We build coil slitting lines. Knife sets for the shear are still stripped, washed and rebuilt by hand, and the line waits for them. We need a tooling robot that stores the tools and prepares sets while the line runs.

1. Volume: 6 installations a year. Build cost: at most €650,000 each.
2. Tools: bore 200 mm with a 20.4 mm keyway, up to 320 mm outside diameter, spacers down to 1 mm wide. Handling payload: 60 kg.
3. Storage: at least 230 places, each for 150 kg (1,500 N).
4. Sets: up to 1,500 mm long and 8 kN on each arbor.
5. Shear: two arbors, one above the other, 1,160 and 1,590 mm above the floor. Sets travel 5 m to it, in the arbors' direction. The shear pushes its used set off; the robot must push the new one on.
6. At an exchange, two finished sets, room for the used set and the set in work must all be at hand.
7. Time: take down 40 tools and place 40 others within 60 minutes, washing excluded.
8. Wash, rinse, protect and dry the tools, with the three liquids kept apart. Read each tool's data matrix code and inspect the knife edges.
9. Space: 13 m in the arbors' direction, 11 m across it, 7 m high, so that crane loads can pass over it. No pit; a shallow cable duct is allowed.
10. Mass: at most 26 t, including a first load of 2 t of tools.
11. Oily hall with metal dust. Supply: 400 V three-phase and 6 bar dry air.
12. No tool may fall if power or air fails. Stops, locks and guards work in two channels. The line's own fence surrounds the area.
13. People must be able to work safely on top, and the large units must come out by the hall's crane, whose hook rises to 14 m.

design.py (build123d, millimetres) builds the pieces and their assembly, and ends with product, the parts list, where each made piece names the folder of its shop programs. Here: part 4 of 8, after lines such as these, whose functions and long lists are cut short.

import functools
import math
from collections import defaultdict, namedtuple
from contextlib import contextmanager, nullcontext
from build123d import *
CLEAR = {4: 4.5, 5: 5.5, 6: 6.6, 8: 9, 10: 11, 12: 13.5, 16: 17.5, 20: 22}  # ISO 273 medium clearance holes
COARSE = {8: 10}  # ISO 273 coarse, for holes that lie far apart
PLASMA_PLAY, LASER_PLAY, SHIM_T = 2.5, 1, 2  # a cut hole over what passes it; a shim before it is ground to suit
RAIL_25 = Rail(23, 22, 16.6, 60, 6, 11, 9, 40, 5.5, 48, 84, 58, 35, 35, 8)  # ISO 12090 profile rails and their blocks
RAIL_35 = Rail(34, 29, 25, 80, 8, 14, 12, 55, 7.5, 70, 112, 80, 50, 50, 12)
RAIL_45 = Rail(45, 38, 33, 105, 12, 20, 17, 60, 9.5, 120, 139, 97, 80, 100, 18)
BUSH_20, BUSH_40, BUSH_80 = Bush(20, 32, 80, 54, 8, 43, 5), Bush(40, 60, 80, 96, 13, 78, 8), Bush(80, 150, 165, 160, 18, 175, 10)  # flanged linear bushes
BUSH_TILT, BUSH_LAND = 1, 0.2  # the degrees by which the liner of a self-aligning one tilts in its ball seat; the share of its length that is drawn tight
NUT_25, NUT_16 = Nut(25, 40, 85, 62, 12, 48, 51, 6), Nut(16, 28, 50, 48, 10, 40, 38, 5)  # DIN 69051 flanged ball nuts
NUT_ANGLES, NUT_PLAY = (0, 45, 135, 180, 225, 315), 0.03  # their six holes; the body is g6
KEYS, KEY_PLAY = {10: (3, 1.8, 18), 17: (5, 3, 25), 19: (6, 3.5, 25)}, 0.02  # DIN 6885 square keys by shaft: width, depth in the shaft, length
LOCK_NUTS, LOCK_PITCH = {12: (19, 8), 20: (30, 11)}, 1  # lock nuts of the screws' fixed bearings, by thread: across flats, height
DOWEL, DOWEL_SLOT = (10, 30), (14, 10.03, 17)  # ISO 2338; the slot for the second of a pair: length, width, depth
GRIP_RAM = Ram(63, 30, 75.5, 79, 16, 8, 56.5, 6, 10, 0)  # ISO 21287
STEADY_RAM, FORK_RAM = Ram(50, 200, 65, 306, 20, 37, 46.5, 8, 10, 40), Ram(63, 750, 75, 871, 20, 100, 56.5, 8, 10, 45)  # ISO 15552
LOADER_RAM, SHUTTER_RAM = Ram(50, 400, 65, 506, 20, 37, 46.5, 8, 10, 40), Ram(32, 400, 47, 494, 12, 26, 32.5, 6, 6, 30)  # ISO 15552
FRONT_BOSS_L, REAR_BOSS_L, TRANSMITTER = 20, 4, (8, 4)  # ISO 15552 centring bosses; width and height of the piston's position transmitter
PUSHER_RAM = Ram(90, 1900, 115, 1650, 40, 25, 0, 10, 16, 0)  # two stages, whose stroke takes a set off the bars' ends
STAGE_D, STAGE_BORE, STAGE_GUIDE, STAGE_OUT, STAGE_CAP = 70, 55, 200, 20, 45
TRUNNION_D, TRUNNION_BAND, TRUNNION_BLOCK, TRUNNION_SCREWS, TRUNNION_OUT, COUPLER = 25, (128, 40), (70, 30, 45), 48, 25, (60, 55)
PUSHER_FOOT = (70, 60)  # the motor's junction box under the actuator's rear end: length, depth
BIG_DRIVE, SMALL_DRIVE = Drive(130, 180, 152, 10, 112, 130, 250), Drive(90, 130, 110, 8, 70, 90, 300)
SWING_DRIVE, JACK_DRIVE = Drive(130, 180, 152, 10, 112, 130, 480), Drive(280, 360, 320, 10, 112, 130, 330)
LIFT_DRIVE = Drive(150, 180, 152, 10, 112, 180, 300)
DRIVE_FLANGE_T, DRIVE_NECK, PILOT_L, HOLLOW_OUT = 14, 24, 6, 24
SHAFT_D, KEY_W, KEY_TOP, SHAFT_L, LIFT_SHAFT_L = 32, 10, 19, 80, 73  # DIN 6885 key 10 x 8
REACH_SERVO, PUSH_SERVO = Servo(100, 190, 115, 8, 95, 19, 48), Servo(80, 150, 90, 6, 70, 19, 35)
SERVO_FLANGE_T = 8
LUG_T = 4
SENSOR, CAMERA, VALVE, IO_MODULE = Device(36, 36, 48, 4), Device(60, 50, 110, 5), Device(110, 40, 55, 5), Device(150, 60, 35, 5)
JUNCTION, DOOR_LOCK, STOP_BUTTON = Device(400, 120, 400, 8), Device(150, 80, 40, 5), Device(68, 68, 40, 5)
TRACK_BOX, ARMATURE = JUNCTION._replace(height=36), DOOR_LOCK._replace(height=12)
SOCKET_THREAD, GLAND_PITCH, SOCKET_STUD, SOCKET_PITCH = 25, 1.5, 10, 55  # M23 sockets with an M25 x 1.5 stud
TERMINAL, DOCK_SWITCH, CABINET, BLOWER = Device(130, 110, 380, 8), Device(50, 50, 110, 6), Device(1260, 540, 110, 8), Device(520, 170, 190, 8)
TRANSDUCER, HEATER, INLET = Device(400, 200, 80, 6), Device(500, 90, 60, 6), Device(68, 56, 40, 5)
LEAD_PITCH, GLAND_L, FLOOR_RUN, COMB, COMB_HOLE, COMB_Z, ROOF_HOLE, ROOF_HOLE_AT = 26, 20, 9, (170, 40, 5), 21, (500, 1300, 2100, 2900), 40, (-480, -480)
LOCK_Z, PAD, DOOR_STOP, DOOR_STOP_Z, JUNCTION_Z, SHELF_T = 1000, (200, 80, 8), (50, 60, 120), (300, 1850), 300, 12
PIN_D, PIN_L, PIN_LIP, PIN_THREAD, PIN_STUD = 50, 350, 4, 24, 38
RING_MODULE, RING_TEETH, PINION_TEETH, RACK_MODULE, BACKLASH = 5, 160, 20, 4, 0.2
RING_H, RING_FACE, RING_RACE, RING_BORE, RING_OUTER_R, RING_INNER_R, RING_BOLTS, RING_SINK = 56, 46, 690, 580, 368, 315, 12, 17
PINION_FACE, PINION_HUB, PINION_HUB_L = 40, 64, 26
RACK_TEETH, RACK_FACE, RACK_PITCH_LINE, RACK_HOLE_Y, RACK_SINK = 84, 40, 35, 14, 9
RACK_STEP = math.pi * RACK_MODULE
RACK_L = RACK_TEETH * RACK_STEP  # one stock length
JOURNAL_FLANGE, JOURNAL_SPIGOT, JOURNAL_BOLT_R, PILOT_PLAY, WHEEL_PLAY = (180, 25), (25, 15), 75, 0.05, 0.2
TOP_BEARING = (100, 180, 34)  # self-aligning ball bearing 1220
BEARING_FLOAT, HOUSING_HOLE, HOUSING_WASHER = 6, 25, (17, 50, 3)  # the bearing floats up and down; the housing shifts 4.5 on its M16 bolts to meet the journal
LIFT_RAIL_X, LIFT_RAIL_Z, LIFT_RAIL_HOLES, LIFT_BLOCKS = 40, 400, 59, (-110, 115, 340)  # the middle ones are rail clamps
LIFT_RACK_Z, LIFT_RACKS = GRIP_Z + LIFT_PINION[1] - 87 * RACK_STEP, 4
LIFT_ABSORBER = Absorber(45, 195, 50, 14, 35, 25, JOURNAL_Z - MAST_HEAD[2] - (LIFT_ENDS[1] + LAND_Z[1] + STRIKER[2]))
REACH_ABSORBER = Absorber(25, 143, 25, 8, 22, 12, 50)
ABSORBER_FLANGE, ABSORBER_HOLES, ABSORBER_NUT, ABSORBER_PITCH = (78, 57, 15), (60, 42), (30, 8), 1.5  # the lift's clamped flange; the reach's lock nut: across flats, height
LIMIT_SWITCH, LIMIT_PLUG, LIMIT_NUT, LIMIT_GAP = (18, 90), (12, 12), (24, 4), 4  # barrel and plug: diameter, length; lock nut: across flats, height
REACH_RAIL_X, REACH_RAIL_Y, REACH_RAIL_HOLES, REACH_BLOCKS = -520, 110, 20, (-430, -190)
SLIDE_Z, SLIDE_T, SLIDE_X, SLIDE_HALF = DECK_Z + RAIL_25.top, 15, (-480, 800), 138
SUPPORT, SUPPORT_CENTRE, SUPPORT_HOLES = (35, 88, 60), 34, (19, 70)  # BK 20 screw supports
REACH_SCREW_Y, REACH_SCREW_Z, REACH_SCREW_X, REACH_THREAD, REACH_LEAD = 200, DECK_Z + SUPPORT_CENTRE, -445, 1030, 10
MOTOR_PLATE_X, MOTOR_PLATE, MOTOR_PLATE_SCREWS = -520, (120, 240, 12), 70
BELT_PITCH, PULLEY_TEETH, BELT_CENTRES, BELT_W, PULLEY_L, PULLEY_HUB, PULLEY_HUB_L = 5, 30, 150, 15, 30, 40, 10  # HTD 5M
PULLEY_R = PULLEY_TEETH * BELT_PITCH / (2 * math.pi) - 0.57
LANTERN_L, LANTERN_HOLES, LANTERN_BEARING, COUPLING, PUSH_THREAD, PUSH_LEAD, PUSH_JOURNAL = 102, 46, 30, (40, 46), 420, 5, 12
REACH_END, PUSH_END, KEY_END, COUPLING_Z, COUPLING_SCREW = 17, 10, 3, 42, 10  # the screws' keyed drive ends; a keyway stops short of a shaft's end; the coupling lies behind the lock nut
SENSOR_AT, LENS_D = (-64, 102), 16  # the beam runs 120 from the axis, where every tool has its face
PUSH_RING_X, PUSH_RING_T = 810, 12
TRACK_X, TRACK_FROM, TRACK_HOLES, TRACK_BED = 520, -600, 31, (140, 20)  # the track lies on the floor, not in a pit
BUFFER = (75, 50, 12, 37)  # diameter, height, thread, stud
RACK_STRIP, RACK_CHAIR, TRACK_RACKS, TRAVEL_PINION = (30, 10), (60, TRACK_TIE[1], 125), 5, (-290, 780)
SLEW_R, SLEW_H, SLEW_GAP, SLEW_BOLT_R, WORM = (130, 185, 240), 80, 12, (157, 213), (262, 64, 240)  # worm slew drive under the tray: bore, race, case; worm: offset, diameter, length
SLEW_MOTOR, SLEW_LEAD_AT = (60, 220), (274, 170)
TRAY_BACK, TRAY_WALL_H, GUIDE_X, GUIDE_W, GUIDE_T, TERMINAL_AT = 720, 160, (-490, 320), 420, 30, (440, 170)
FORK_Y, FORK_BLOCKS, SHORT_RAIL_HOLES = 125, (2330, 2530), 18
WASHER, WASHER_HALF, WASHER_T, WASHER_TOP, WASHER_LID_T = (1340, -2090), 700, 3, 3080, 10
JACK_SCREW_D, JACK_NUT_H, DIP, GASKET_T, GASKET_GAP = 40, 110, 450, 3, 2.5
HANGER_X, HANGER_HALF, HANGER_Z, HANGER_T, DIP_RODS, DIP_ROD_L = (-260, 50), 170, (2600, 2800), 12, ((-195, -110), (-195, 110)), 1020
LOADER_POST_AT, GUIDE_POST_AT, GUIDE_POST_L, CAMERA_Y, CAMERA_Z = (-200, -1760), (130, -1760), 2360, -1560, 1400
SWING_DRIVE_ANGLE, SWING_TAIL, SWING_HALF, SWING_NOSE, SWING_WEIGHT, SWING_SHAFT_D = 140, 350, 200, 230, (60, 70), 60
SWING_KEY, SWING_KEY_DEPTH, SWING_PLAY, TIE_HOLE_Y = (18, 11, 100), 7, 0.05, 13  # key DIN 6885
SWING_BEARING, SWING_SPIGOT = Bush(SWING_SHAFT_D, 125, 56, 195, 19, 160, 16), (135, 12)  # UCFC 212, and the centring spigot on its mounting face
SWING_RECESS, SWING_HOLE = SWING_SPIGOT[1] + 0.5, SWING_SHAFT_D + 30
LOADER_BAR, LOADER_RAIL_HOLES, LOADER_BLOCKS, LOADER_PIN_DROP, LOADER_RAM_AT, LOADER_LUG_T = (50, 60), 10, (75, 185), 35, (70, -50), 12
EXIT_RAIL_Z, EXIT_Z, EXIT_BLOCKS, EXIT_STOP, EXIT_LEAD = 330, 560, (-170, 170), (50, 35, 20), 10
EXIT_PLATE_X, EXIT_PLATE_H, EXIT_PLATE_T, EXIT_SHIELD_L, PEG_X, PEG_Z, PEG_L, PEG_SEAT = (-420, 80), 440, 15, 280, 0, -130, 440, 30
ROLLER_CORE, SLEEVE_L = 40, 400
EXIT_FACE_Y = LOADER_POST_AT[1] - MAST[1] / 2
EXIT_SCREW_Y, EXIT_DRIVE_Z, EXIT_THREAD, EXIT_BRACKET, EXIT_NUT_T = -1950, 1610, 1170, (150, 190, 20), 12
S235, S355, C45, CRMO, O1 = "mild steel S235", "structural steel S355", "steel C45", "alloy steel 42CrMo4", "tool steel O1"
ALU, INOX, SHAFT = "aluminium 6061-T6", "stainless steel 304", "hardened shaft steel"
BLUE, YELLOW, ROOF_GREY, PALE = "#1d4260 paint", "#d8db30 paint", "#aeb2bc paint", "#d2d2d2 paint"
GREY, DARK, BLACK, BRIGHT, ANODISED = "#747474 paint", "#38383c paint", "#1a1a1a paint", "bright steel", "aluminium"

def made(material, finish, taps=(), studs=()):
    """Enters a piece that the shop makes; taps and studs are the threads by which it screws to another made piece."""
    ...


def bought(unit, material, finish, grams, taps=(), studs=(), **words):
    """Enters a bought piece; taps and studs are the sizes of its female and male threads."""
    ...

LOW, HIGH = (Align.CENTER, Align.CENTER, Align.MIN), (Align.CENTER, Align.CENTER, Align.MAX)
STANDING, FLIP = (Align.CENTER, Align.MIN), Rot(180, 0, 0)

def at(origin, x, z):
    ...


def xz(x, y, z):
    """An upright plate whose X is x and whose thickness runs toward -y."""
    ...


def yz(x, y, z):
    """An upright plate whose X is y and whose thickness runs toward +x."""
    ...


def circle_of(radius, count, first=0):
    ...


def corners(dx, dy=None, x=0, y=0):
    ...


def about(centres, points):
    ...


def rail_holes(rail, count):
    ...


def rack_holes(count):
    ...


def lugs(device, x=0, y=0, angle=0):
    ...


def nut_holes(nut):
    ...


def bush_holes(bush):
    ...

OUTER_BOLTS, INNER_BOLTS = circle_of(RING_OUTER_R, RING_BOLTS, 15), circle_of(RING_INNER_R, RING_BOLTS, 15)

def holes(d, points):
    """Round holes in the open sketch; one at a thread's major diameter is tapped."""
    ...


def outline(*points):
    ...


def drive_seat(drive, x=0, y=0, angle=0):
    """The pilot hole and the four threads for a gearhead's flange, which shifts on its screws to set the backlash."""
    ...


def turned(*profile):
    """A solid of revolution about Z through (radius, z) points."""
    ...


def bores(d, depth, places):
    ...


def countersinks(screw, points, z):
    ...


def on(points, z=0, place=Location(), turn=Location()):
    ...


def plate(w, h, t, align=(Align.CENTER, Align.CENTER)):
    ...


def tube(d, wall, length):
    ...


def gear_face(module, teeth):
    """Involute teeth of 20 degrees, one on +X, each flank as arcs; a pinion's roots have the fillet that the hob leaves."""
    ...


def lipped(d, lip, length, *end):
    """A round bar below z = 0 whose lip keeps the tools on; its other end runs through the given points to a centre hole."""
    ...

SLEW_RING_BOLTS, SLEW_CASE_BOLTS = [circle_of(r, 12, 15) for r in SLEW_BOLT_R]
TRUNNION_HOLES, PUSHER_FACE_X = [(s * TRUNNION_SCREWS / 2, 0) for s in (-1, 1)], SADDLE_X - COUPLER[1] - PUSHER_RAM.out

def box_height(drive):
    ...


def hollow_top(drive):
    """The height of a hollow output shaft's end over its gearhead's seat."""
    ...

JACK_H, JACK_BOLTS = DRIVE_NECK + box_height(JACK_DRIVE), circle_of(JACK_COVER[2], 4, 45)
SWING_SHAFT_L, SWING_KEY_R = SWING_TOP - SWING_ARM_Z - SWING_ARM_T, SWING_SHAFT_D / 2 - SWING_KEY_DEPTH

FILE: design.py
@made(S235, DARK)
def make_loader_rod_lug():
    x, y = -LOADER_RAM_AT[0], LOADER_RAM_AT[1] + RAIL_25.top
    with BuildPart() as lug:
        with BuildSketch():
            outline((-LOADER_BAR[0] / 2, 0), (-LOADER_BAR[0] / 2, -LOADER_BAR[1]), (x - 22, y - 20), (x - 22, y + 22), (x + 20, y + 22))
        extrude(amount=LOADER_LUG_T)
        countersinks(LOADER_RAM.rod_screw, [(x, y)], LOADER_LUG_T)
    return lug.part


@made(S235, YELLOW)
def make_loader_ram_lug():
    with BuildPart() as lug:
        with BuildSketch():
            with Locations((0, -LOADER_RAM_AT[1])):
                Rectangle(80, 40 - LOADER_RAM_AT[1], align=(Align.CENTER, Align.MAX))
            holes(LOADER_RAM.boss + LASER_PLAY, [(0, 0)])
            holes(CLEAR[LOADER_RAM.screw], corners(LOADER_RAM.holes))
        extrude(amount=LOADER_LUG_T)
    return lug.part


@made(S235, BLUE)
def make_blower_plate():
    with BuildPart() as seat:
        with BuildSketch():
            Rectangle(BLOWER.length + 60, BLOWER.width)
            holes(BLOWER.screw, lugs(BLOWER))
        extrude(amount=SHELF_T)
    return seat.part


EXIT_BLOCK_HOLES = about([(LOADER_POST_AT[0], z) for z in EXIT_BLOCKS], corners(RAIL_25.along))
EXIT_FRONT_Y = EXIT_FACE_Y - RAIL_25.top - EXIT_PLATE_T


@made(S235, YELLOW)
def make_exit_plate():
    with BuildPart() as front:
        with BuildSketch():
            with Locations((sum(EXIT_PLATE_X) / 2, 0)):
                Rectangle(EXIT_PLATE_X[1] - EXIT_PLATE_X[0], EXIT_PLATE_H)
            holes(CLEAR[6], EXIT_BLOCK_HOLES)
            drive_seat(SMALL_DRIVE, PEG_X, PEG_Z)
        extrude(amount=EXIT_PLATE_T)
    return front.part


@made(S235, YELLOW)
def make_exit_shield():
    with BuildPart() as shield:
        with BuildSketch():
            outline((0, EXIT_PLATE_H / 2), (-160, EXIT_PLATE_H / 2), (-EXIT_SHIELD_L, 80), (-EXIT_SHIELD_L, -EXIT_PLATE_H / 2), (0, -EXIT_PLATE_H / 2))
        extrude(amount=EXIT_PLATE_T)
    return shield.part


@made(S235, YELLOW)
def make_exit_nut_plate():
    with BuildPart() as seat:
        with BuildSketch():
            outline((-50, -40), (50, -40), (50, EXIT_FRONT_Y - EXIT_SCREW_Y), (-50, EXIT_FRONT_Y - EXIT_SCREW_Y))
            holes(NUT_25.body, [(0, 0)])
            holes(NUT_25.bolt, nut_holes(NUT_25))
        extrude(amount=EXIT_NUT_T)
    return seat.part


@made(S235, BLUE)
def make_exit_drive_bracket():
    back = EXIT_FACE_Y - EXIT_SCREW_Y
    with BuildPart() as seat:
        with BuildSketch():
            with Locations((0, back - EXIT_BRACKET[1] / 2)):
                Rectangle(*EXIT_BRACKET[:2])
            drive_seat(SMALL_DRIVE)
        extrude(amount=EXIT_BRACKET[2])
    return seat.part


@made(S235, BLUE)
def make_exit_stop():
    return plate(*EXIT_STOP)


@made(C45, BRIGHT)
def make_inspection_roller():
    """A knife hangs on its rubber sleeve, which grips enough to lift it out of the keyway, and rolls round past the camera."""
    seat, top = PEG_SEAT / 2 - 0.02, hollow_top(SMALL_DRIVE)
    return lipped(ROLLER_CORE, (PIN_D - ROLLER_CORE) / 2 + PIN_LIP, PEG_L, (seat, 0), (seat, top - 1), (seat - 1, top))


# ================================================================ bought: bearings and guides
GEARED_RING, PLAIN_RING = "ball slewing ring 580 x 810 x 56, gear m5 z160, lip seals", "ball slewing ring 580 x 790 x 56, lip seals"
RACE_Z, RACEWAY = RING_H / 2, 7


def outer_race(geared):
    r = RING_RACE / 2
    with BuildPart() as race:
        with BuildSketch():
            add(gear_face(RING_MODULE, RING_TEETH)) if geared else Circle(RING_OUTER_R + 27)
        extrude(amount=RING_FACE)
        add(turned((0, 0), (r, 0), (r, RACE_Z - RACEWAY), (r + RACEWAY, RACE_Z), (r, RACE_Z + RACEWAY), (r, RING_FACE), (0, RING_FACE)), mode=Mode.SUBTRACT)
        with Locations(*on(OUTER_BOLTS, RING_FACE)):
            CounterBoreHole(CLEAR[16] / 2, 13, RING_SINK)
    return race.part


def inner_race():
    r, bore, low = RING_RACE / 2 - 0.1, RING_BORE / 2, RING_H - RING_FACE
    with BuildPart() as race:
        add(turned((bore, low), (r, low), (r, RACE_Z - RACEWAY), (r + RACEWAY, RACE_Z), (r, RACE_Z + RACEWAY), (r, RING_H), (bore, RING_H)))
        bores(16, RING_FACE, on(INNER_BOLTS, RING_H))
    return race.part


@bought(GEARED_RING, "steel", "blackened steel", 45000)
def make_geared_outer_race():
    return outer_race(True)


@bought(GEARED_RING, "steel", "blackened steel", 38000, taps=[16])
def make_geared_inner_race():
    return inner_race()


@bought(PLAIN_RING, "steel", "blackened steel", 40000)
def make_plain_outer_race():
    return outer_race(False)


@bought(PLAIN_RING, "steel", "blackened steel", 38000, taps=[16])
def make_plain_inner_race():
    return inner_race()


def bearing_ring(seat, race):
    w = TOP_BEARING[2]
    return turned((seat, 0), (race, 0), (race, w / 2 - 5), (race + 4, w / 2), (race, w / 2 + 5), (race, w), (seat, w))


@bought("self-aligning ball bearing 1220, 100 x 180 x 34", "bearing steel", "ground steel", 2100)
def make_top_bearing_outer():
    return bearing_ring(TOP_BEARING[1] / 2, sum(TOP_BEARING[:2]) / 4 + 0.05)


@bought("self-aligning ball bearing 1220, 100 x 180 x 34", "bearing steel", "ground steel", 1600)
def make_top_bearing_inner():
    return bearing_ring(TOP_BEARING[0] / 2, sum(TOP_BEARING[:2]) / 4 - 0.05)


@bought("large washer ISO 7093 M16", "steel", "zinc steel", 41)
def make_housing_washer():
    bore, outside, t = HOUSING_WASHER
    return tube(outside, (outside - bore) / 2, t)


SWING_BEARING_UNIT = "flanged ball bearing unit UCFC 212, bore 60, sealed"


def swing_race(play):
    r, length = SWING_BEARING.bore / 2 + 14 + play, SWING_BEARING.length
    return turned((0, 0), (r, 0), (r, 22 - play), (r + 4, 22 - play), (r + 4, 32 + play), (r, 32 + play), (r, length), (0, length))


@bought(SWING_BEARING_UNIT, "cast iron", DARK, 3700)
def make_swing_bearing():
    """The flange's mounting face lies on z = 0, and the spigot below it."""
    spigot, height = (SWING_SPIGOT[0] - PILOT_PLAY) / 2, SWING_SPIGOT[1]
    with BuildPart() as unit:
        add(ball_bush(SWING_BEARING))
        add(turned((SWING_HOLE / 2, 0), (spigot, 0), (spigot, 1 - height), (spigot - 1, -height), (SWING_HOLE / 2, -height)))
        add(swing_race(0.05), mode=Mode.SUBTRACT)
    return unit.part


@bought(SWING_BEARING_UNIT, "bearing steel", "ground steel", 1200)
def make_swing_bearing_inner():
    with BuildPart() as ring:
        add(swing_race(0))
        Hole(SWING_BEARING.bore / 2)
    return ring.part


@bought("parallel key DIN 6885 A 18 x 11 x 100", "steel", BRIGHT, 150)
def make_swing_key():
    width, height, length = SWING_KEY
    with BuildPart() as key:
        with BuildSketch():
            SlotOverall(length - 0.2, width - 0.04, rotation=90)
        extrude(amount=height)
    return key.part


@bought(f"ISO2338 {DOWEL[0]}x{DOWEL[1]}", "steel", "ground steel", 18)
def make_dowel():
    r, length = DOWEL[0] / 2, DOWEL[1]
    return turned((0, 0), (r - 0.5, 0), (r, 2), (r, length - 2), (r - 0.5, length), (0, length))


@bought("roller sleeve 40 x 50 x 400, oil-proof, 60 Shore A", "rubber NBR", "black rubber", 340)
def make_roller_sleeve():
    return tube(PIN_D, (PIN_D - ROLLER_CORE) / 2 - 0.05, SLEEVE_L)


def rail_section(rail, play=0):
    w, n, h = rail.width / 2 + play, rail.waist / 2 + play, rail.height
    half = [(w, 0), (w, 0.45 * h), (n, 0.58 * h), (n, 0.68 * h), (w, 0.8 * h), (w, h + play)]
    outline(*half, *[(-u, v) for u, v in half[::-1]])


def profile_rail(rail, count):
    with BuildPart() as bar:
        with BuildSketch(Plane.YZ):
            rail_section(rail)
        extrude(amount=count * rail.pitch)
        with Locations(*[(x, 0, rail.height) for x in rail_holes(rail, count)]):
            CounterBoreHole(CLEAR[rail.screw] / 2, rail.head / 2, rail.sink, rail.height)
    return bar.part


def guide_block(rail):
    """Its origin lies on the rail's underside; the end caps with the wipers are a little smaller than the steel."""
    with BuildPart() as block:
        with Locations((0, 0, rail.gap)):
            Box(rail.steel_l, rail.block_w, rail.top - rail.gap, align=LOW)
            Box(rail.block_l, rail.block_w - 2, rail.top - rail.gap - 2, align=LOW)
        with BuildSketch(Plane.YZ):
            rail_section(rail, 0.1)
        extrude(amount=rail.block_l, both=True, mode=Mode.SUBTRACT)
        bores(rail.screw, rail.deep, on(corners(rail.along, rail.across), rail.top))
    return block.part


@bought("profile rail 35, 4720 long", "bearing steel", "ground steel", 29700)
def make_lift_rail():
    return profile_rail(RAIL_35, LIFT_RAIL_HOLES)


@bought("profile rail 25, 1200 long", "bearing steel", "ground steel", 3850)
def make_reach_rail():
    return profile_rail(RAIL_25, REACH_RAIL_HOLES)


@bought("profile rail 25, 1080 long", "bearing steel", "ground steel", 3470)
def make_short_rail():
    return profile_rail(RAIL_25, SHORT_RAIL_HOLES)


@bought("profile rail 25, 600 long", "bearing steel", "ground steel", 1930)
def make_loader_rail():
    return profile_rail(RAIL_25, LOADER_RAIL_HOLES)


@bought("profile rail 45, 3255 long, ends ground to butt", "bearing steel", "ground steel", 33900)
def make_track_rail():
    return profile_rail(RAIL_45, TRACK_HOLES)


@bought("ball guide block 35 with wipers, 49.5 kN", "bearing steel", "ground steel", 1450, taps=[RAIL_35.screw])
def make_lift_block():
    return guide_block(RAIL_35)


CLAMP_PORTS = [at((0, s * RAIL_35.block_w / 2, RAIL_35.top / 2), (1, 0, 0), (0, s, 0)) for s in (-1, 1)]


@bought("rail clamp 35, spring-applied, released by 6 bar air, holds 2500 N", "steel", "blackened steel", 2100, taps=[RAIL_35.screw])
def make_rail_clamp():
    with BuildPart() as clamp:
        add(guide_block(RAIL_35))
        with Locations(*[yz(RAIL_35.steel_l / 2, s * 20, RAIL_35.top - 13) for s in (-1, 1)]):  # spring pots
            Cylinder(10, 50, align=LOW)
        bores(9, 6, CLAMP_PORTS)
    return clamp.part


@bought("ball guide block 25 with wipers, 26.5 kN", "bearing steel", "ground steel", 510, taps=[RAIL_25.screw])
def make_guide_block():
    return guide_block(RAIL_25)


@bought("flanged ball guide block 45 with wipers, 77.6 kN", "bearing steel", "ground steel", 2790, taps=[RAIL_45.screw])
def make_track_block():
    return guide_block(RAIL_45)


def ball_bush(bush):
    with BuildPart() as sleeve:
        Cylinder(bush.flange / 2, bush.thick, align=LOW)
        Cylinder(bush.outside / 2, bush.length, align=LOW)
        Hole(bush.bore / 2 + 0.02)
        bores(CLEAR[bush.screw], bush.thick, on(bush_holes(bush), bush.thick))
    return sleeve.part


@bought("flanged linear ball bush LMF20L with scrapers", "bearing steel", "ground steel", 260)
def make_push_bush():
    return ball_bush(BUSH_20)


def aligning_bush(bush):  # the liner's ball seat is not drawn: the bore opens by its tilt toward both ends
    """Its liner follows the rod, however the welded plate leans or the rod sags. The flange is square where the bolt circle is wider than it."""
    r, end = bush.bore / 2 + 0.02, bush.length * (1 - BUSH_LAND) / 2
    mouth = r + round(end * math.tan(math.radians(BUSH_TILT)), 1)
    with BuildPart() as unit:
        with BuildSketch():
            if bush.circle > bush.flange:
                RectangleRounded(bush.flange, bush.flange, bush.thick)
            else:
                Circle(bush.flange / 2)
            holes(CLEAR[bush.screw], bush_holes(bush))
        extrude(amount=bush.thick)
        Cylinder(bush.outside / 2, bush.length, align=LOW)
        add(turned((0, 0), (mouth, 0), (r, end), (r, bush.length - end), (mouth, bush.length), (0, bush.length)), mode=Mode.SUBTRACT)
    return unit.part


@bought("self-aligning flanged linear plain bearing 40, 1 degree, bronze with a PTFE liner, 90 kN static", "bronze", "ground steel", 1400)
def make_steady_bush():
    return aligning_bush(BUSH_40)


@bought("self-aligning flanged housing, 1 degree, with a heavy linear ball bush 80 x 120 x 165, 17 kN dynamic, 32 kN static", "bearing steel", "ground steel", 13700)
def make_pusher_bush():
    return aligning_bush(BUSH_80)


@bought("flanged linear plain bearing 40, stainless, with a polymer liner for wet use", INOX, "stainless steel", 1400)
def make_dip_bush():
    return ball_bush(BUSH_40)


def rubber_buffer(d, height, thread, stud):
    return turned((0, -stud), (thread / 2, -stud), (thread / 2, 0), (d / 2, 0), (d / 2, height - 2), (d / 2 - 2, height), (0, height))


@bought("rubber buffer 75 x 50, stud M12", "rubber", "black rubber", 420, studs=[BUFFER[2]])
def make_end_buffer():
    return rubber_buffer(*BUFFER)


@bought("polyurethane end collar 20 x 30 x 10", "TPU", "black plastic", 5)
def make_end_collar():
    return tube(30, 15 - 0.97 * BUSH_20.bore / 2, PUSH_RING_X - SLIDE_X[1])


# ================================================================ bought: racks, screws and belt
def rack_of(lengths):
    """Along X, the teeth toward +Y; stock lengths that are butted end to end are drawn as one."""
    slope, half = math.tan(math.radians(20)), (RACK_STEP - BACKLASH) / 4
    root, tip, end = -1.25 * RACK_MODULE, RACK_MODULE, lengths * RACK_L
    tooth = [(-half + root * slope, root), (-half + tip * slope, tip), (half - tip * slope, tip), (half - root * slope, root)]
    with BuildPart() as rack:
        with BuildSketch():
            outline((end, RACK_PITCH_LINE + root), (end, 0), (0, 0), (0, RACK_PITCH_LINE + root), *about([((k + 0.5) * RACK_STEP, RACK_PITCH_LINE) for k in range(lengths * RACK_TEETH)], tooth))
        extrude(amount=RACK_FACE)
        with Locations(*[(x, RACK_HOLE_Y, RACK_FACE) for x in rack_holes(lengths)]):
            CounterBoreHole(COARSE[8] / 2, 7.5, RACK_SINK, RACK_FACE)
    return rack.part


@bought("hardened rack m4, 40 x 39, set of 4 lengths of 84 teeth", "steel", "blackened steel", 45600)
def make_lift_rack():
    return rack_of(LIFT_RACKS)


@bought("hardened rack m4, 40 x 39, set of 5 lengths of 84 teeth", "steel", "blackened steel", 57000)
def make_track_rack():
    return rack_of(TRACK_RACKS)


def stepped_shaft(start, *steps):
    """Diameters and lengths along Z, from z = start."""
    profile = [(0, start)]
    for d, length in steps:
        profile += [(d / 2, profile[-1][1]), (d / 2, profile[-1][1] + length)]
    r, end = profile.pop()
    return turned(*profile, (r, end - 0.5), (r - 0.5, end), (0, end))


def key_top(shaft):
    """The radius at which a shaft's key ends."""
    width, depth, _ = KEYS[shaft]
    return shaft / 2 - depth + width


def key_of(shaft, play=0):
    """A round-ended key on the +Y side of a shaft whose end lies on z = 0; with play, its keyway."""
    width, depth, length = KEYS[shaft]
    with BuildPart() as key:
        with BuildSketch(Plane.XZ.offset(depth - shaft / 2)):
            with Locations((0, KEY_END + length / 2)):
                SlotOverall(length + play, width + play, rotation=90)
        extrude(amount=-width)
    return key.part


def keyed_bore(shaft, low, high):
    """In the open part: a bore along Z with its keyway on the +Y side."""
    bores(shaft, high - low, [Pos(0, 0, high)])
    with Locations((0, 0, low)):
        Box(KEYS[shaft][0] + KEY_PLAY, key_top(shaft) + 0.3, high - low, align=(Align.CENTER, Align.MIN, Align.MIN), mode=Mode.SUBTRACT)


def fine_thread(d, male, low, high, pitch=LOCK_PITCH):
    return [{"male": male, "d": d, "pitch": pitch, "from": [0, 0, low], "to": [0, 0, high]}]


def lock_nut(d, size=None):
    flats, height = size or LOCK_NUTS[d]
    with BuildPart() as nut:
        with BuildSketch():
            RegularPolygon(flats / 2, 6, major_radius=False)
            holes(d, [(0, 0)])
        extrude(amount=height)
    return nut.part


def ball_nut(nut):
    """The flange's seat lies on z = 0, and the body below it."""
    with BuildPart() as part:
        with BuildSketch():
            Circle(nut.flange / 2)
            Rectangle(nut.flange, nut.flats, mode=Mode.INTERSECT)
            holes(CLEAR[nut.bolt], nut_holes(nut))
        extrude(amount=nut.thick)
        Cylinder((nut.body - NUT_PLAY) / 2, nut.length - nut.thick, align=HIGH)
        Hole(nut.screw / 2 + 0.05)
    return part.part


REACH_SET, PUSH_SET, EXIT_SET = f"ball screw and nut 25 x 10, thread {REACH_THREAD} long", "ball screw and nut 16 x 5, thread 420 long", "ball screw and nut 25 x 10, thread 1170 long"
PULLEY_X = MOTOR_PLATE_X + MOTOR_PLATE[2] - REACH_SERVO.shaft_l
SUPPORT_BORE = 20
COUPLING_SCREWS = ((PUSH_END, COUPLING_SCREW), (PUSH_SERVO.shaft, COUPLING[1] - COUPLING_SCREW))  # a set screw over each key
REACH_TAIL, PUSH_TAIL = REACH_SCREW_X - PULLEY_X, COUPLING_Z + COUPLING[1] / 2


@bought(REACH_SET, "bearing steel", BRIGHT, 4150, threads=fine_thread(SUPPORT_BORE, True, PULLEY_L - REACH_TAIL, 2 - SUPPORT[0]))
def make_reach_screw():
    with BuildPart() as screw:
        add(stepped_shaft(-REACH_TAIL, (REACH_END, PULLEY_L), (SUPPORT_BORE, REACH_TAIL - PULLEY_L), (NUT_25.screw, REACH_THREAD), (SUPPORT_BORE, SUPPORT[0])))
        add(Pos(0, 0, -REACH_TAIL) * Rot(0, 0, 90) * key_of(REACH_END, KEY_PLAY), mode=Mode.SUBTRACT)
    return screw.part


@bought("parallel key DIN 6885 A 5 x 5 x 25", "steel", BRIGHT, 5)
def make_reach_key():
    return key_of(REACH_END)


@bought("self-locking bearing nut M20 x 1", "steel", "blackened steel", 40, threads=fine_thread(SUPPORT_BORE, False, 0, LOCK_NUTS[SUPPORT_BORE][1]))
def make_reach_lock_nut():
    return lock_nut(SUPPORT_BORE)


@bought(REACH_SET, "bearing steel", "grey steel", 650)
def make_reach_nut():
    return ball_nut(NUT_25)


@bought(PUSH_SET, "bearing steel", BRIGHT, 650, threads=fine_thread(PUSH_JOURNAL, True, -COUPLING_Z, 2 - LANTERN_BEARING))
def make_push_screw():
    with BuildPart() as screw:
        add(stepped_shaft(-PUSH_TAIL, (PUSH_END, PUSH_TAIL - COUPLING_Z), (PUSH_JOURNAL, COUPLING_Z), (NUT_16.screw, PUSH_THREAD)))
        add(Pos(0, 0, -PUSH_TAIL) * key_of(PUSH_END, KEY_PLAY), mode=Mode.SUBTRACT)
    return screw.part


@bought("parallel key DIN 6885 A 3 x 3 x 18", "steel", BRIGHT, 1.2)
def make_push_key():
    return key_of(PUSH_END)


@bought("self-locking bearing nut M12 x 1", "steel", "blackened steel", 13, threads=fine_thread(PUSH_JOURNAL, False, 0, LOCK_NUTS[PUSH_JOURNAL][1]))
def make_push_lock_nut():
    return lock_nut(PUSH_JOURNAL)


@bought(PUSH_SET, "bearing steel", "grey steel", 220)
def make_push_nut():
    return ball_nut(NUT_16)


@bought(EXIT_SET, "bearing steel", BRIGHT, 5100, taps=[12])
def make_exit_screw():
    with BuildPart() as screw:
        add(stepped_shaft(-EXIT_THREAD, (NUT_25.screw, EXIT_THREAD), (PEG_SEAT, hollow_top(SMALL_DRIVE))))
        bores(12, 26, [Pos(0, 0, hollow_top(SMALL_DRIVE))])
    return screw.part


@bought(EXIT_SET, "bearing steel", "grey steel", 650)
def make_exit_nut():
    return ball_nut(NUT_25)


@bought("ball screw support unit BK20 with paired angular-contact bearings", "steel", "blackened steel", 1200)
def make_screw_support():
    with BuildPart() as support:
        Box(*SUPPORT, align=LOW)
        bores(SUPPORT_BORE + 0.04, SUPPORT[0], [yz(SUPPORT[0] / 2, 0, SUPPORT_CENTRE)])
        bores(CLEAR[8], SUPPORT[2], on(corners(*SUPPORT_HOLES), SUPPORT[2]))
    return support.part


@bought("motor bracket with fixed bearing 12 for an 80 mm servo", ALU, ANODISED, 1100, taps=[5, PUSH_SERVO.screw])
def make_push_lantern():
    """The bearing's face lies on z = 0 and the motor's above it; the coupling is reached through a window."""
    with BuildPart() as lantern:
        Box(PUSH_SERVO.side, PUSH_SERVO.side, LANTERN_L, align=LOW)
        Hole(PUSH_JOURNAL / 2 + 0.02)
        bores(COUPLING[0] + 8, LANTERN_L - LANTERN_BEARING + 0.1, [Pos(0, 0, LANTERN_L)])
        bores(PUSH_SERVO.pilot + 0.1, 4, [Pos(0, 0, LANTERN_L)])
        with Locations((0, PUSH_SERVO.side / 2, COUPLING_Z + COUPLING[1] / 2)):
            Box(20, PUSH_SERVO.side, COUPLING[1], mode=Mode.SUBTRACT)
        bores(5, 14, on(corners(LANTERN_HOLES), turn=FLIP))
        bores(PUSH_SERVO.screw, 16, on(circle_of(PUSH_SERVO.circle / 2, 4, 45), LANTERN_L))
    return lantern.part


@bought("servo coupling 40 x 46 with steel hubs, keyed bores 10 and 19", "steel", "blackened steel", 330, taps=[5])
def make_coupling():
    d, length = COUPLING
    with BuildPart() as coupling:
        Cylinder(d / 2, length, align=LOW)
        keyed_bore(PUSH_END, 0, length / 2)
        keyed_bore(PUSH_SERVO.shaft, length / 2, length)
        for shaft, z in COUPLING_SCREWS:
            bores(5, d / 2 - key_top(shaft), [at((0, d / 2, z), (1, 0, 0), (0, 1, 0))])
    return coupling.part


def pulley(shaft):  # its teeth are not drawn
    hub, rim, face = PULLEY_HUB / 2, PULLEY_R + 3, PULLEY_L - PULLEY_HUB_L
    with BuildPart() as wheel:
        add(turned((0, 0), (rim, 0), (rim, 2), (PULLEY_R, 2), (PULLEY_R, face - 2), (rim, face - 2), (rim, face), (hub, face), (hub, PULLEY_L), (0, PULLEY_L)))
        keyed_bore(shaft, 0, PULLEY_L)
        bores(5, hub - key_top(shaft), [at((0, hub, PULLEY_L - PULLEY_HUB_L / 2), (1, 0, 0), (0, 1, 0))])
    return wheel.part


@bought("timing pulley HTD 5M, 30 teeth, 15 wide, bore 19 with keyway", ALU, ANODISED, 110, taps=[5])
def make_pulley():
    return pulley(REACH_SERVO.shaft)


@bought("timing pulley HTD 5M, 30 teeth, 15 wide, bore 17 with keyway", ALU, ANODISED, 115, taps=[5])
def make_screw_pulley():
    return pulley(REACH_END)


@bought("timing belt HTD 5M, 15 wide, 450 long", "rubber", "black rubber", 23, flexible=True)
def make_belt():  # its teeth are not drawn
    with BuildPart() as belt:
        with BuildSketch():
            with Locations((0, BELT_CENTRES / 2)):
                SlotCenterToCenter(BELT_CENTRES, 2 * PULLEY_R + 3.5, rotation=90)
                SlotCenterToCenter(BELT_CENTRES, 2 * PULLEY_R, rotation=90, mode=Mode.SUBTRACT)
        extrude(amount=BELT_W)
    return belt.part


# ================================================================ bought: shock absorbers and limit switches
def shock_absorber(absorber):  # one solid, with the rod out
    """The face that carries it lies on z = 0. At the end of the stroke the head lands on the body; a spring inside returns it."""
    body, rod, head, top = absorber.body / 2, absorber.rod / 2, absorber.head / 2, absorber.out
    tail, neck = top - absorber.length, top - absorber.head_l
    nose = neck - absorber.stroke
    return turned((0, tail), (body - 1, tail), (body, tail + 1), (body, nose), (rod, nose), (rod, neck), (head, neck), (head, top - 1), (head - 1, top), (0, top))

@bought("hydraulic safety shock absorber M45 x 1.5 with its flange, stroke 50, 1360 J, to 2 m/s", "steel", "blackened steel", 1700)
def make_lift_shock_absorber():
    with BuildPart() as absorber:
        with BuildSketch():
            RectangleRounded(*ABSORBER_FLANGE[:2], 6)
            holes(CLEAR[8], corners(*ABSORBER_HOLES))
        extrude(amount=ABSORBER_FLANGE[2])
        add(shock_absorber(LIFT_ABSORBER))
    return absorber.part


@bought("hydraulic shock absorber M25 x 1.5 with its lock nut, stroke 25, 210 J, to 1.2 m/s", "steel", "blackened steel", 340,
        threads=fine_thread(REACH_ABSORBER.body, True, REACH_ABSORBER.out - REACH_ABSORBER.length, 0, ABSORBER_PITCH))
def make_reach_shock_absorber():
    with BuildPart() as absorber:
        add(shock_absorber(REACH_ABSORBER))
        add(lock_nut(REACH_ABSORBER.body, ABSORBER_NUT))
    return absorber.part


@bought("inductive overtravel limit switch M18 x 1, range 8 mm, 24 V, two safety channels that open on a flag, M12 plug", "brass", "zinc steel", 90,
        threads=fine_thread(LIMIT_SWITCH[0], True, 0, LIMIT_SWITCH[1]))
def make_limit_switch():
    """Its sensing face lies on z = 0."""
    return stepped_shaft(0, LIMIT_SWITCH, LIMIT_PLUG)


@bought("lock nut M18 x 1", "brass", "zinc steel", 8, threads=fine_thread(LIMIT_SWITCH[0], False, 0, LIMIT_NUT[1]))
def make_switch_lock_nut():
    return lock_nut(LIMIT_SWITCH[0], LIMIT_NUT)


# ================================================================ bought: servo motors and cylinders
def socket_of(side, length):
    return at((0, 2 * side / 3, 0.7 * length), (1, 0, 0), (0, 1, 0))


def motor_can(side, length, place):
    """A servo motor along a place's Z: stator, encoder cap, and one keyed socket for power, brake and encoder."""
    with BuildPart() as can:
        with BuildSketch() as section:
            Rectangle(side, side)
            chamfer(section.vertices(), 0.14 * side)
        extrude(amount=0.8 * length)
        Cylinder(0.42 * side, length, align=LOW)
        with Locations(socket_of(side, length)):
            Cylinder(max(10, side / 9), side / 3, align=HIGH)
    return place * can.part


def can_place(drive, inline=False):
    top = DRIVE_NECK + box_height(drive)
    return Pos(0, 0, top) if inline else yz(drive.box / 2, 0, top - drive.motor / 2) * Rot(0, 0, 90)


def gear_motor(drive, bore, inline=False):
    """The flange's seat lies on z = 0 with the pilot below; the motor lies along X, or along Z if it is in line."""
    can = motor_can(drive.motor, drive.motor_l, can_place(drive, inline))
    with BuildPart() as case:
        with BuildSketch():
            RectangleRounded(drive.flange, drive.flange, 12)
            holes(CLEAR[drive.screw], corners(drive.holes))
        extrude(amount=DRIVE_FLANGE_T)
        Cylinder(drive.box / 2 - 3, DRIVE_NECK, align=LOW)
        Cylinder(drive.pilot / 2, PILOT_L, align=HIGH)
        bores(drive.pilot - 12, PILOT_L, [Location()])
        with BuildSketch(Plane.XY.offset(DRIVE_NECK)):
            RectangleRounded(drive.box, drive.box, drive.box / 5 if inline else 8)
        extrude(amount=box_height(drive))
        add(can)
        add(bore, mode=Mode.SUBTRACT)
    return case.part


def journal_of(d, length, play=0):
    """The part of an output shaft that runs in its case, with a collar for the bearings."""
    r = d / 2 + play
    return turned((0, 0), (r, 0), (r, 20 - play), (r + 5, 20 - play), (r + 5, 30 + play), (r, 30 + play), (r, length + play), (0, length + play))


def keyed_output(length):
    seat = PINION_FACE + PINION_HUB_L
    with BuildPart() as shaft:
        add(journal_of(44, 50))
        Cylinder(22, length - seat, align=HIGH)
        Cylinder(SHAFT_D / 2, length, align=HIGH)
        with Locations((0, 0, 4 - length)):
            Box(KEY_TOP, KEY_W, seat - 8, align=(Align.MIN, Align.CENTER, Align.MIN))
    return shaft.part


def hollow_output(drive, bore, key=None):
    top = hollow_top(drive)
    with BuildPart() as sleeve:
        add(journal_of(bore + 24, top))
        Hole(bore / 2)
        if key:
            Box(SWING_KEY_R + key[1] + 0.4, key[0], top, align=(Align.MIN, Align.CENTER, Align.MIN), mode=Mode.SUBTRACT)
        else:
            bores(10, bore / 2 + 12, [yz(bore / 2 + 12, 0, top - HOLLOW_OUT / 2)])
    return sleeve.part


def hollow_case(drive, bore):
    return gear_motor(drive, journal_of(bore + 24, hollow_top(drive), 0.05))


def servo_unit(watts, ratio, kind="bevel planetary gearbox"):
    return f"AC servo motor 400 V {watts} W with absolute encoder, thermal protector and holding brake, {kind} {ratio}:1"


FAST_UNIT, SLOW_UNIT, LIFT_UNIT = servo_unit(1500, 25), servo_unit(1500, 75), servo_unit(7000, 8, "planetary gearbox")
SWING_UNIT, SMALL_UNIT = servo_unit(750, 100, "hollow-shaft gearbox"), servo_unit(400, 5, "hollow-shaft gearbox")
JACK_UNIT = servo_unit(750, 7, "screw jack with a stainless lead screw Tr40 x 7, worm gearbox")
PUSHER_UNIT = "two-stage telescopic ball screw actuator, stroke 1900, with AC servo motor 400 V 1500 W, absolute encoder and thermal protector"
REACH_UNIT, PUSH_UNIT = "AC servo motor 400 V 1500 W, 4.8 N m, with absolute encoder and thermal protector", "AC servo motor 400 V 750 W, 2.4 N m, with absolute encoder and thermal protector"
SLEW_UNIT = servo_unit(400, 600, "slew drive 480 for 40 kN m of tilting moment, planetary and worm gearbox")
MOTOR_GREY = "#6b6463 paint"


@bought(FAST_UNIT, "steel", DARK, 24000)
def make_fast_gear_motor():
    return gear_motor(BIG_DRIVE, journal_of(44, 50, 0.05))


@bought(FAST_UNIT, "steel", BRIGHT, 1300)
def make_fast_output():
    return keyed_output(SHAFT_L)


@bought(SLOW_UNIT, "steel", DARK, 26000)
def make_slow_gear_motor():
    return gear_motor(BIG_DRIVE, journal_of(44, 50, 0.05))


@bought(SLOW_UNIT, "steel", BRIGHT, 1300)
def make_slow_output():
    return keyed_output(SHAFT_L)


@bought(LIFT_UNIT, "steel", DARK, 45000)
def make_lift_gear_motor():
    return gear_motor(LIFT_DRIVE, journal_of(44, 50, 0.05), True)


@bought(LIFT_UNIT, "steel", BRIGHT, 1200)
def make_lift_output():
    return keyed_output(LIFT_SHAFT_L)


@bought(SWING_UNIT, "steel", MOTOR_GREY, 28000)
def make_swing_gear_motor():
    return hollow_case(SWING_DRIVE, SWING_SHAFT_D)


@bought(SWING_UNIT, "steel", BRIGHT, 3700)
def make_swing_output():
    return hollow_output(SWING_DRIVE, SWING_SHAFT_D, SWING_KEY)


@bought(JACK_UNIT, "steel", GREY, 55000, taps=[8])
def make_jack_case():
    with BuildPart() as case:
        add(gear_motor(JACK_DRIVE, stepped_shaft(0, (JACK_SCREW_D + 0.1, JACK_NUT_H), (JACK_SCREW_D + 4, JACK_H))))
        bores(8, 18, on(JACK_BOLTS, JACK_H))
    return case.part


@bought(JACK_UNIT, INOX, "stainless steel", 8700, taps=[16])
def make_jack_screw():
    """It stands drawn up; a collar at each end of its stroke meets the case."""
    below = WASHER_TOP + WASHER_LID_T - HANGER_Z[1] - HANGER_T
    with BuildPart() as rod:
        add(stepped_shaft(-below, (JACK_SCREW_D, below - 15), (JACK_SCREW_D + 16, 15), (JACK_SCREW_D, JACK_NUT_H + DIP), (JACK_SCREW_D + 2, 10)))
        bores(16, 32, [Pos(0, 0, -below) * FLIP])
    return rod.part


@bought(SMALL_UNIT, "steel", MOTOR_GREY, 9000)
def make_small_gear_motor():
    return hollow_case(SMALL_DRIVE, PEG_SEAT)


@bought(SMALL_UNIT, "steel", BRIGHT, 1700, taps=[10])
def make_small_output():
    return hollow_output(SMALL_DRIVE, PEG_SEAT)


SLEW_CAN = yz(WORM[2] / 2, WORM[0], (SLEW_H + SLEW_GAP) / 2) * Rot(0, 0, 90)


def slew_race(play, height):
    r, middle = SLEW_R[1] + play, SLEW_H / 2
    return turned((0, 0), (r, 0), (r, middle - RACEWAY), (r + RACEWAY, middle), (r, middle + RACEWAY), (r, height), (0, height))


@bought(SLEW_UNIT, "steel", "blackened steel", 24000)
def make_slew_drive_ring():
    with BuildPart() as ring:
        add(slew_race(0, SLEW_H - SLEW_GAP))
        Hole(SLEW_R[0])
        with Locations(*on(SLEW_RING_BOLTS, SLEW_H - SLEW_GAP)):
            CounterBoreHole(CLEAR[16] / 2, 13, RING_SINK)
    return ring.part


@bought(SLEW_UNIT, "cast iron", YELLOW, 42000, taps=[16])
def make_slew_drive_case():
    """It carries the tray; its worm and motor lie beside the ring."""
    can = motor_can(*SLEW_MOTOR, SLEW_CAN)
    with BuildPart() as case:
        with Locations((0, 0, SLEW_GAP)):
            Cylinder(SLEW_R[2], SLEW_H - SLEW_GAP, align=LOW)
        with Locations(SLEW_CAN):
            Cylinder(WORM[1] / 2, WORM[2], align=HIGH)
        add(can)
        add(slew_race(0.1, SLEW_H), mode=Mode.SUBTRACT)
        bores(16, 36, on(SLEW_CASE_BOLTS, SLEW_H))
    return case.part


def servo_case(servo):
    """The flange's seat lies on z = 0, and the corners are relieved for the screws."""
    seats = circle_of(servo.circle / 2, 4, 45)
    can = motor_can(servo.side, servo.length, Location())
    with BuildPart() as case:
        add(can)
        bores(2.6 * servo.screw, servo.length, on(seats, servo.length))
        with BuildSketch():
            RectangleRounded(servo.side, servo.side, 4)
            holes(CLEAR[servo.screw], seats)
        extrude(amount=SERVO_FLANGE_T)
        Cylinder(servo.pilot / 2, 2.5, align=HIGH)
        add(journal_of(servo.shaft, 50, 0.05), mode=Mode.SUBTRACT)
        bores(servo.shaft + 4, 2.5, [Location()])
    return case.part


def servo_shaft(servo):
    with BuildPart() as shaft:
        add(journal_of(servo.shaft, 50))
        Cylinder(servo.shaft / 2, servo.shaft_l, align=HIGH)
        add(Pos(0, 0, -servo.shaft_l) * key_of(servo.shaft))  # it comes with its key
    return shaft.part


@bought(REACH_UNIT, "steel", DARK, 4600)
def make_reach_motor():
    return servo_case(REACH_SERVO)


@bought(REACH_UNIT, "steel", BRIGHT, 230)
def make_reach_motor_shaft():
    return servo_shaft(REACH_SERVO)


@bought(PUSH_UNIT, "steel", DARK, 2300)
def make_push_motor():
    return servo_case(PUSH_SERVO)


@bought(PUSH_UNIT, "steel", BRIGHT, 200)
def make_push_motor_shaft():
    return servo_shaft(PUSH_SERVO)


def ram_cap(ram):
    return min(0.3 * (ram.length - ram.stroke), 45)


def ram_ports(ram):
    """The front port, then the rear one."""
    return [at((0, ram.side / 2, z), (1, 0, 0), (0, 1, 0)) for z in (-ram_cap(ram) / 2, ram_cap(ram) / 2 - ram.length)]


def ram_signal(ram):
    """Where the lead leaves the position transmitter."""
    return at((ram.side / 5, ram.side / 2 + TRANSMITTER[1], -ram.length / 2), (1, 0, 0), (0, 1, 0))


def ram_body(ram, through=False):
    """The front face lies on z = 0, the body below it, and the two air ports on its +Y side."""
    cap = ram_cap(ram)
    with BuildPart() as body:
        with BuildSketch():
            RectangleRounded(ram.side - 3, ram.side - 3, ram.side / 8)
        extrude(amount=-ram.length)
        with BuildSketch(Plane.XY, Plane.XY.offset(cap - ram.length)):
            RectangleRounded(ram.side, ram.side, ram.side / 10)
        extrude(amount=-cap)
        with Locations(ram_signal(ram)):
            Box(TRANSMITTER[0], ram.length - 2 * cap, TRANSMITTER[1] + 2, align=HIGH)
        if ram.boss:
            with Locations((0, 0, FRONT_BOSS_L), (0, 0, cap - ram.length - REAR_BOSS_L)):
                Cylinder(ram.boss / 2, cap, align=HIGH)
        bores(ram.bore, ram.length - 2 * cap, [Pos(0, 0, -cap)])
        bores(ram.rod + 0.1, cap + FRONT_BOSS_L, [Pos(0, 0, FRONT_BOSS_L)])
        bores(9, 8, ram_ports(ram))
        if through:
            bores(CLEAR[ram.screw], ram.length, on(corners(ram.holes)))
        else:
            bores(ram.screw, 2.25 * ram.screw, on(corners(ram.holes)) + on(corners(ram.holes), -ram.length, turn=FLIP))
    return body.part


def ram_rod(ram):
    cap = ram_cap(ram)
    piston = ram.length - 2 * cap - ram.stroke
    with BuildPart() as rod:
        add(stepped_shaft(cap - ram.length, (ram.bore - 0.1, piston), (ram.rod, ram.stroke + cap + ram.out)))
        bores(ram.rod_screw, 2 * ram.rod_screw, [Pos(0, 0, ram.out)])
    return rod.part


def ram_unit(ram):
    return f"air cylinder {ram.bore} x {ram.stroke}, double acting, with a position transmitter 24 V 1 W, {round(0.6 * math.pi * ram.bore ** 2 / 4)} N at 6 bar"


GRIP_UNIT = ram_unit(GRIP_RAM) + ", with pilot-operated check valves"  # it stays spread when the air is cut


@bought(GRIP_UNIT, ALU, ANODISED, 800)
def make_grip_cylinder():
    return ram_body(GRIP_RAM, True)


@bought(GRIP_UNIT, "steel", "chrome", 240, taps=[GRIP_RAM.rod_screw])
def make_grip_piston():
    return ram_rod(GRIP_RAM)


@bought(ram_unit(STEADY_RAM), ALU, ANODISED, 1440, taps=[STEADY_RAM.screw])
def make_steady_cylinder():
    return ram_body(STEADY_RAM)


@bought(ram_unit(STEADY_RAM), "steel", "chrome", 860, taps=[STEADY_RAM.rod_screw])
def make_steady_piston():
    return ram_rod(STEADY_RAM)


@bought(ram_unit(LOADER_RAM), ALU, ANODISED, 2100, taps=[LOADER_RAM.screw])
def make_loader_cylinder():
    return ram_body(LOADER_RAM)


@bought(ram_unit(LOADER_RAM), "steel", "chrome", 1400, taps=[LOADER_RAM.rod_screw])
def make_loader_piston():
    return ram_rod(LOADER_RAM)


@bought(ram_unit(SHUTTER_RAM), ALU, ANODISED, 1150, taps=[SHUTTER_RAM.screw])
def make_shutter_cylinder():
    return ram_body(SHUTTER_RAM)


@bought(ram_unit(SHUTTER_RAM), INOX, "stainless steel", 480, taps=[SHUTTER_RAM.rod_screw])
def make_shutter_piston():
    return ram_rod(SHUTTER_RAM)


FORK_UNIT = ram_unit(FORK_RAM) + ", with pilot-operated check valves and a spring-applied rod lock"


@bought(FORK_UNIT, ALU, GREY, 4200, taps=[FORK_RAM.screw])
def make_fork_cylinder():
    return ram_body(FORK_RAM)


@bought(FORK_UNIT, "steel", "chrome", 2500, taps=[FORK_RAM.rod_screw])
def make_fork_piston():
    return ram_rod(FORK_RAM)


STAGE_STROKE = PUSHER_RAM.stroke / 2
STAGE_REAR = -STAGE_CAP - STAGE_STROKE - STAGE_GUIDE
PUSHER_SOCKET = at((0, PUSHER_RAM.side / 2 + 25, 250 - PUSHER_RAM.length), (1, 0, 0), (0, 1, 0))
TRUNNION_Z = GUIDE_X[0] - TRUNNION_OUT - PUSHER_FACE_X


@bought(PUSHER_UNIT, ALU, YELLOW, 26000)
def make_pusher_case():
    """The front face lies on z = 0, and X points down; the motor fills its rear end. It swivels on trunnions, and so follows the saddle as the rods sag."""
    ram = PUSHER_RAM
    with BuildPart() as case:
        with BuildSketch():
            RectangleRounded(ram.side, ram.side, ram.side / 10)
        extrude(amount=-ram.length)
        with Locations((0, 0, TRUNNION_Z)):
            Box(TRUNNION_BAND[0], TRUNNION_BAND[0], TRUNNION_BAND[1])
            Cylinder(TRUNNION_D / 2, TRUNNION_BAND[0] + 2 * TRUNNION_BLOCK[1], rotation=(90, 0, 0))
        with Locations((ram.side / 2 - 1, 0, -ram.length)):
            Box(PUSHER_FOOT[1], 0.8 * ram.side, PUSHER_FOOT[0], align=(Align.MIN, Align.CENTER, Align.MIN))
        with Locations(PUSHER_SOCKET):
            Cylinder(14, 30, align=HIGH)
        bores(ram.bore, STAGE_STROKE + STAGE_GUIDE, [Pos(0, 0, -STAGE_CAP)])
        bores(STAGE_D + 0.1, STAGE_CAP, [Location()])
    return case.part


@bought(PUSHER_UNIT, "steel", "chrome", 15000)
def make_pusher_stage():
    with BuildPart() as stage:
        add(stepped_shaft(STAGE_REAR, (PUSHER_RAM.bore - 0.1, STAGE_GUIDE), (STAGE_D, STAGE_STROKE + STAGE_CAP + STAGE_OUT)))
        bores(STAGE_BORE, STAGE_STROKE + STAGE_GUIDE, [Pos(0, 0, STAGE_OUT - STAGE_CAP)])
        bores(PUSHER_RAM.rod + 0.1, STAGE_CAP, [Pos(0, 0, STAGE_OUT)])
    return stage.part


@bought(PUSHER_UNIT, "steel", "chrome", 9000, taps=[PUSHER_RAM.rod_screw])
def make_pusher_ram():
    ram = PUSHER_RAM
    with BuildPart() as rod:
        add(stepped_shaft(STAGE_REAR + STAGE_OUT, (STAGE_BORE - 0.1, STAGE_GUIDE), (ram.rod, STAGE_STROKE + STAGE_CAP - STAGE_OUT + ram.out)))
        bores(ram.rod_screw, 2 * ram.rod_screw, [Pos(0, 0, ram.out)])
    return rod.part


@bought("trunnion block 25 with a bronze bush", "steel", "zinc steel", 520)
def make_trunnion_block():
    with BuildPart() as block:
        Box(*TRUNNION_BLOCK, align=LOW)
        bores(TRUNNION_D + 0.06, TRUNNION_BLOCK[1], [xz(0, -TRUNNION_BLOCK[1] / 2, TRUNNION_OUT)])
        bores(CLEAR[PUSHER_RAM.screw], TRUNNION_BLOCK[2], on(TRUNNION_HOLES, TRUNNION_BLOCK[2]))
    return block.part


@bought("self-aligning rod coupler M16, swivels 4 degrees, 15 kN", "steel", "zinc steel", 950, taps=[PUSHER_RAM.rod_screw], studs=[PUSHER_RAM.rod_screw])
def make_rod_coupler():  # its ball is not drawn
    d, length = COUPLER
    with BuildPart() as coupler:
        add(stepped_shaft(-26, (PUSHER_RAM.rod_screw, 26), (PUSHER_RAM.rod, 12), (d, length - 12)))
        bores(PUSHER_RAM.rod_screw, 32, [Pos(0, 0, length)])
    return coupler.part


# ================================================================ bought: controls and washer fittings
def housing(device, lid=True, clearance=CLEAR):
    """A box on z = 0 with a screw lug at each end and a seam under its lid."""
    with BuildPart() as box:
        with BuildSketch():
            RectangleRounded(device.length + 6 * device.screw, 3 * device.screw, device.screw)
            holes(clearance[device.screw], lugs(device))
        extrude(amount=LUG_T)
        for inset, low, high in ((1, 0, 1), (0, 0, 0.8), (0, 0.82, 1)) if lid else ((0, 0, 0.3),):
            with BuildSketch(Plane.XY.offset(low * device.height)):
                RectangleRounded(device.length - 2 * inset, device.width - 2 * inset, 4)
            extrude(amount=(high - low) * device.height)
    return box.part


def end_glands(device, side, count):
    """A row of glands up one end of a box, beside its lug."""
    return [at((side * (device.length / 2 + GLAND_L), device.width / 4, 40 + 36 * k), (0, 1, 0), (side, 0, 0)) for k in range(count)]


def side_glands(device, side, count, z, pitch=36):
    """A row of glands along one side of a box."""
    return [at((((count - 1) / 2 - k) * pitch, side * (device.width / 2 + GLAND_L), z), (1, 0, 0), (0, side, 0)) for k in range(count)]


def socket_row(count, y, z, way):
    """A row of threaded holes for the sockets of the cabinet's cables."""
    return [at((((count - 1) / 2 - k) * SOCKET_PITCH, y, z), (1, 0, 0), way) for k in range(count)]


def with_glands(device, places, sockets=(), threads=(), clearance=CLEAR):
    with BuildPart() as box:
        add(housing(device, clearance=clearance))
        if threads:
            bores(INLET.screw, 10, on(threads, device.height))
        if sockets:
            bores(SOCKET_THREAD, SOCKET_STUD + 2, sockets)
        with Locations(*places):
            Cylinder(12, GLAND_L + 1, align=HIGH)
    return box.part


MAIN_GLANDS, MAIN_SOCKETS = end_glands(JUNCTION, 1, 10) + end_glands(JUNCTION, -1, 8), socket_row(6, JUNCTION.width / 2, 200, (0, 1, 0))
TRACK_GLANDS, TRACK_SOCKETS = side_glands(TRACK_BOX, -1, 8, 15), socket_row(6, TRACK_BOX.width / 2, 15, (0, 1, 0))
TERMINAL_GLANDS = side_glands(TERMINAL, 1, 2, 70) + side_glands(TERMINAL, 1, 3, 280)
RIGHT_GLANDS, LEFT_GLANDS, WASHER_SOCKETS = side_glands(CABINET, 1, 14, 50, 85), side_glands(CABINET, -1, 13, 50, 90), socket_row(5, 150, CABINET.height, (0, 0, 1))


def with_boss(device, *steps):
    with BuildPart() as box:
        add(housing(device))
        add(stepped_shaft(device.height, *steps))
    return box.part


@bought("laser distance sensor 24 V 2 W, IO-Link", "plastic", "black plastic", 70)
def make_distance_sensor():
    """Its lens looks through the plate that it is screwed to."""
    with BuildPart() as sensor:
        add(housing(SENSOR))
        Cylinder(LENS_D / 2, 12, align=HIGH)
    return sensor.part


@bought("data matrix code reader 24 V 4 W, Ethernet", "plastic", "black plastic", 90)
def make_code_reader():
    return with_boss(SENSOR, (24, 2))


@bought("inspection camera 24 V 8 W with ring light, Ethernet", ALU, "black plastic", 450)
def make_camera():
    return with_boss(CAMERA, (34, 20), (46, 8))
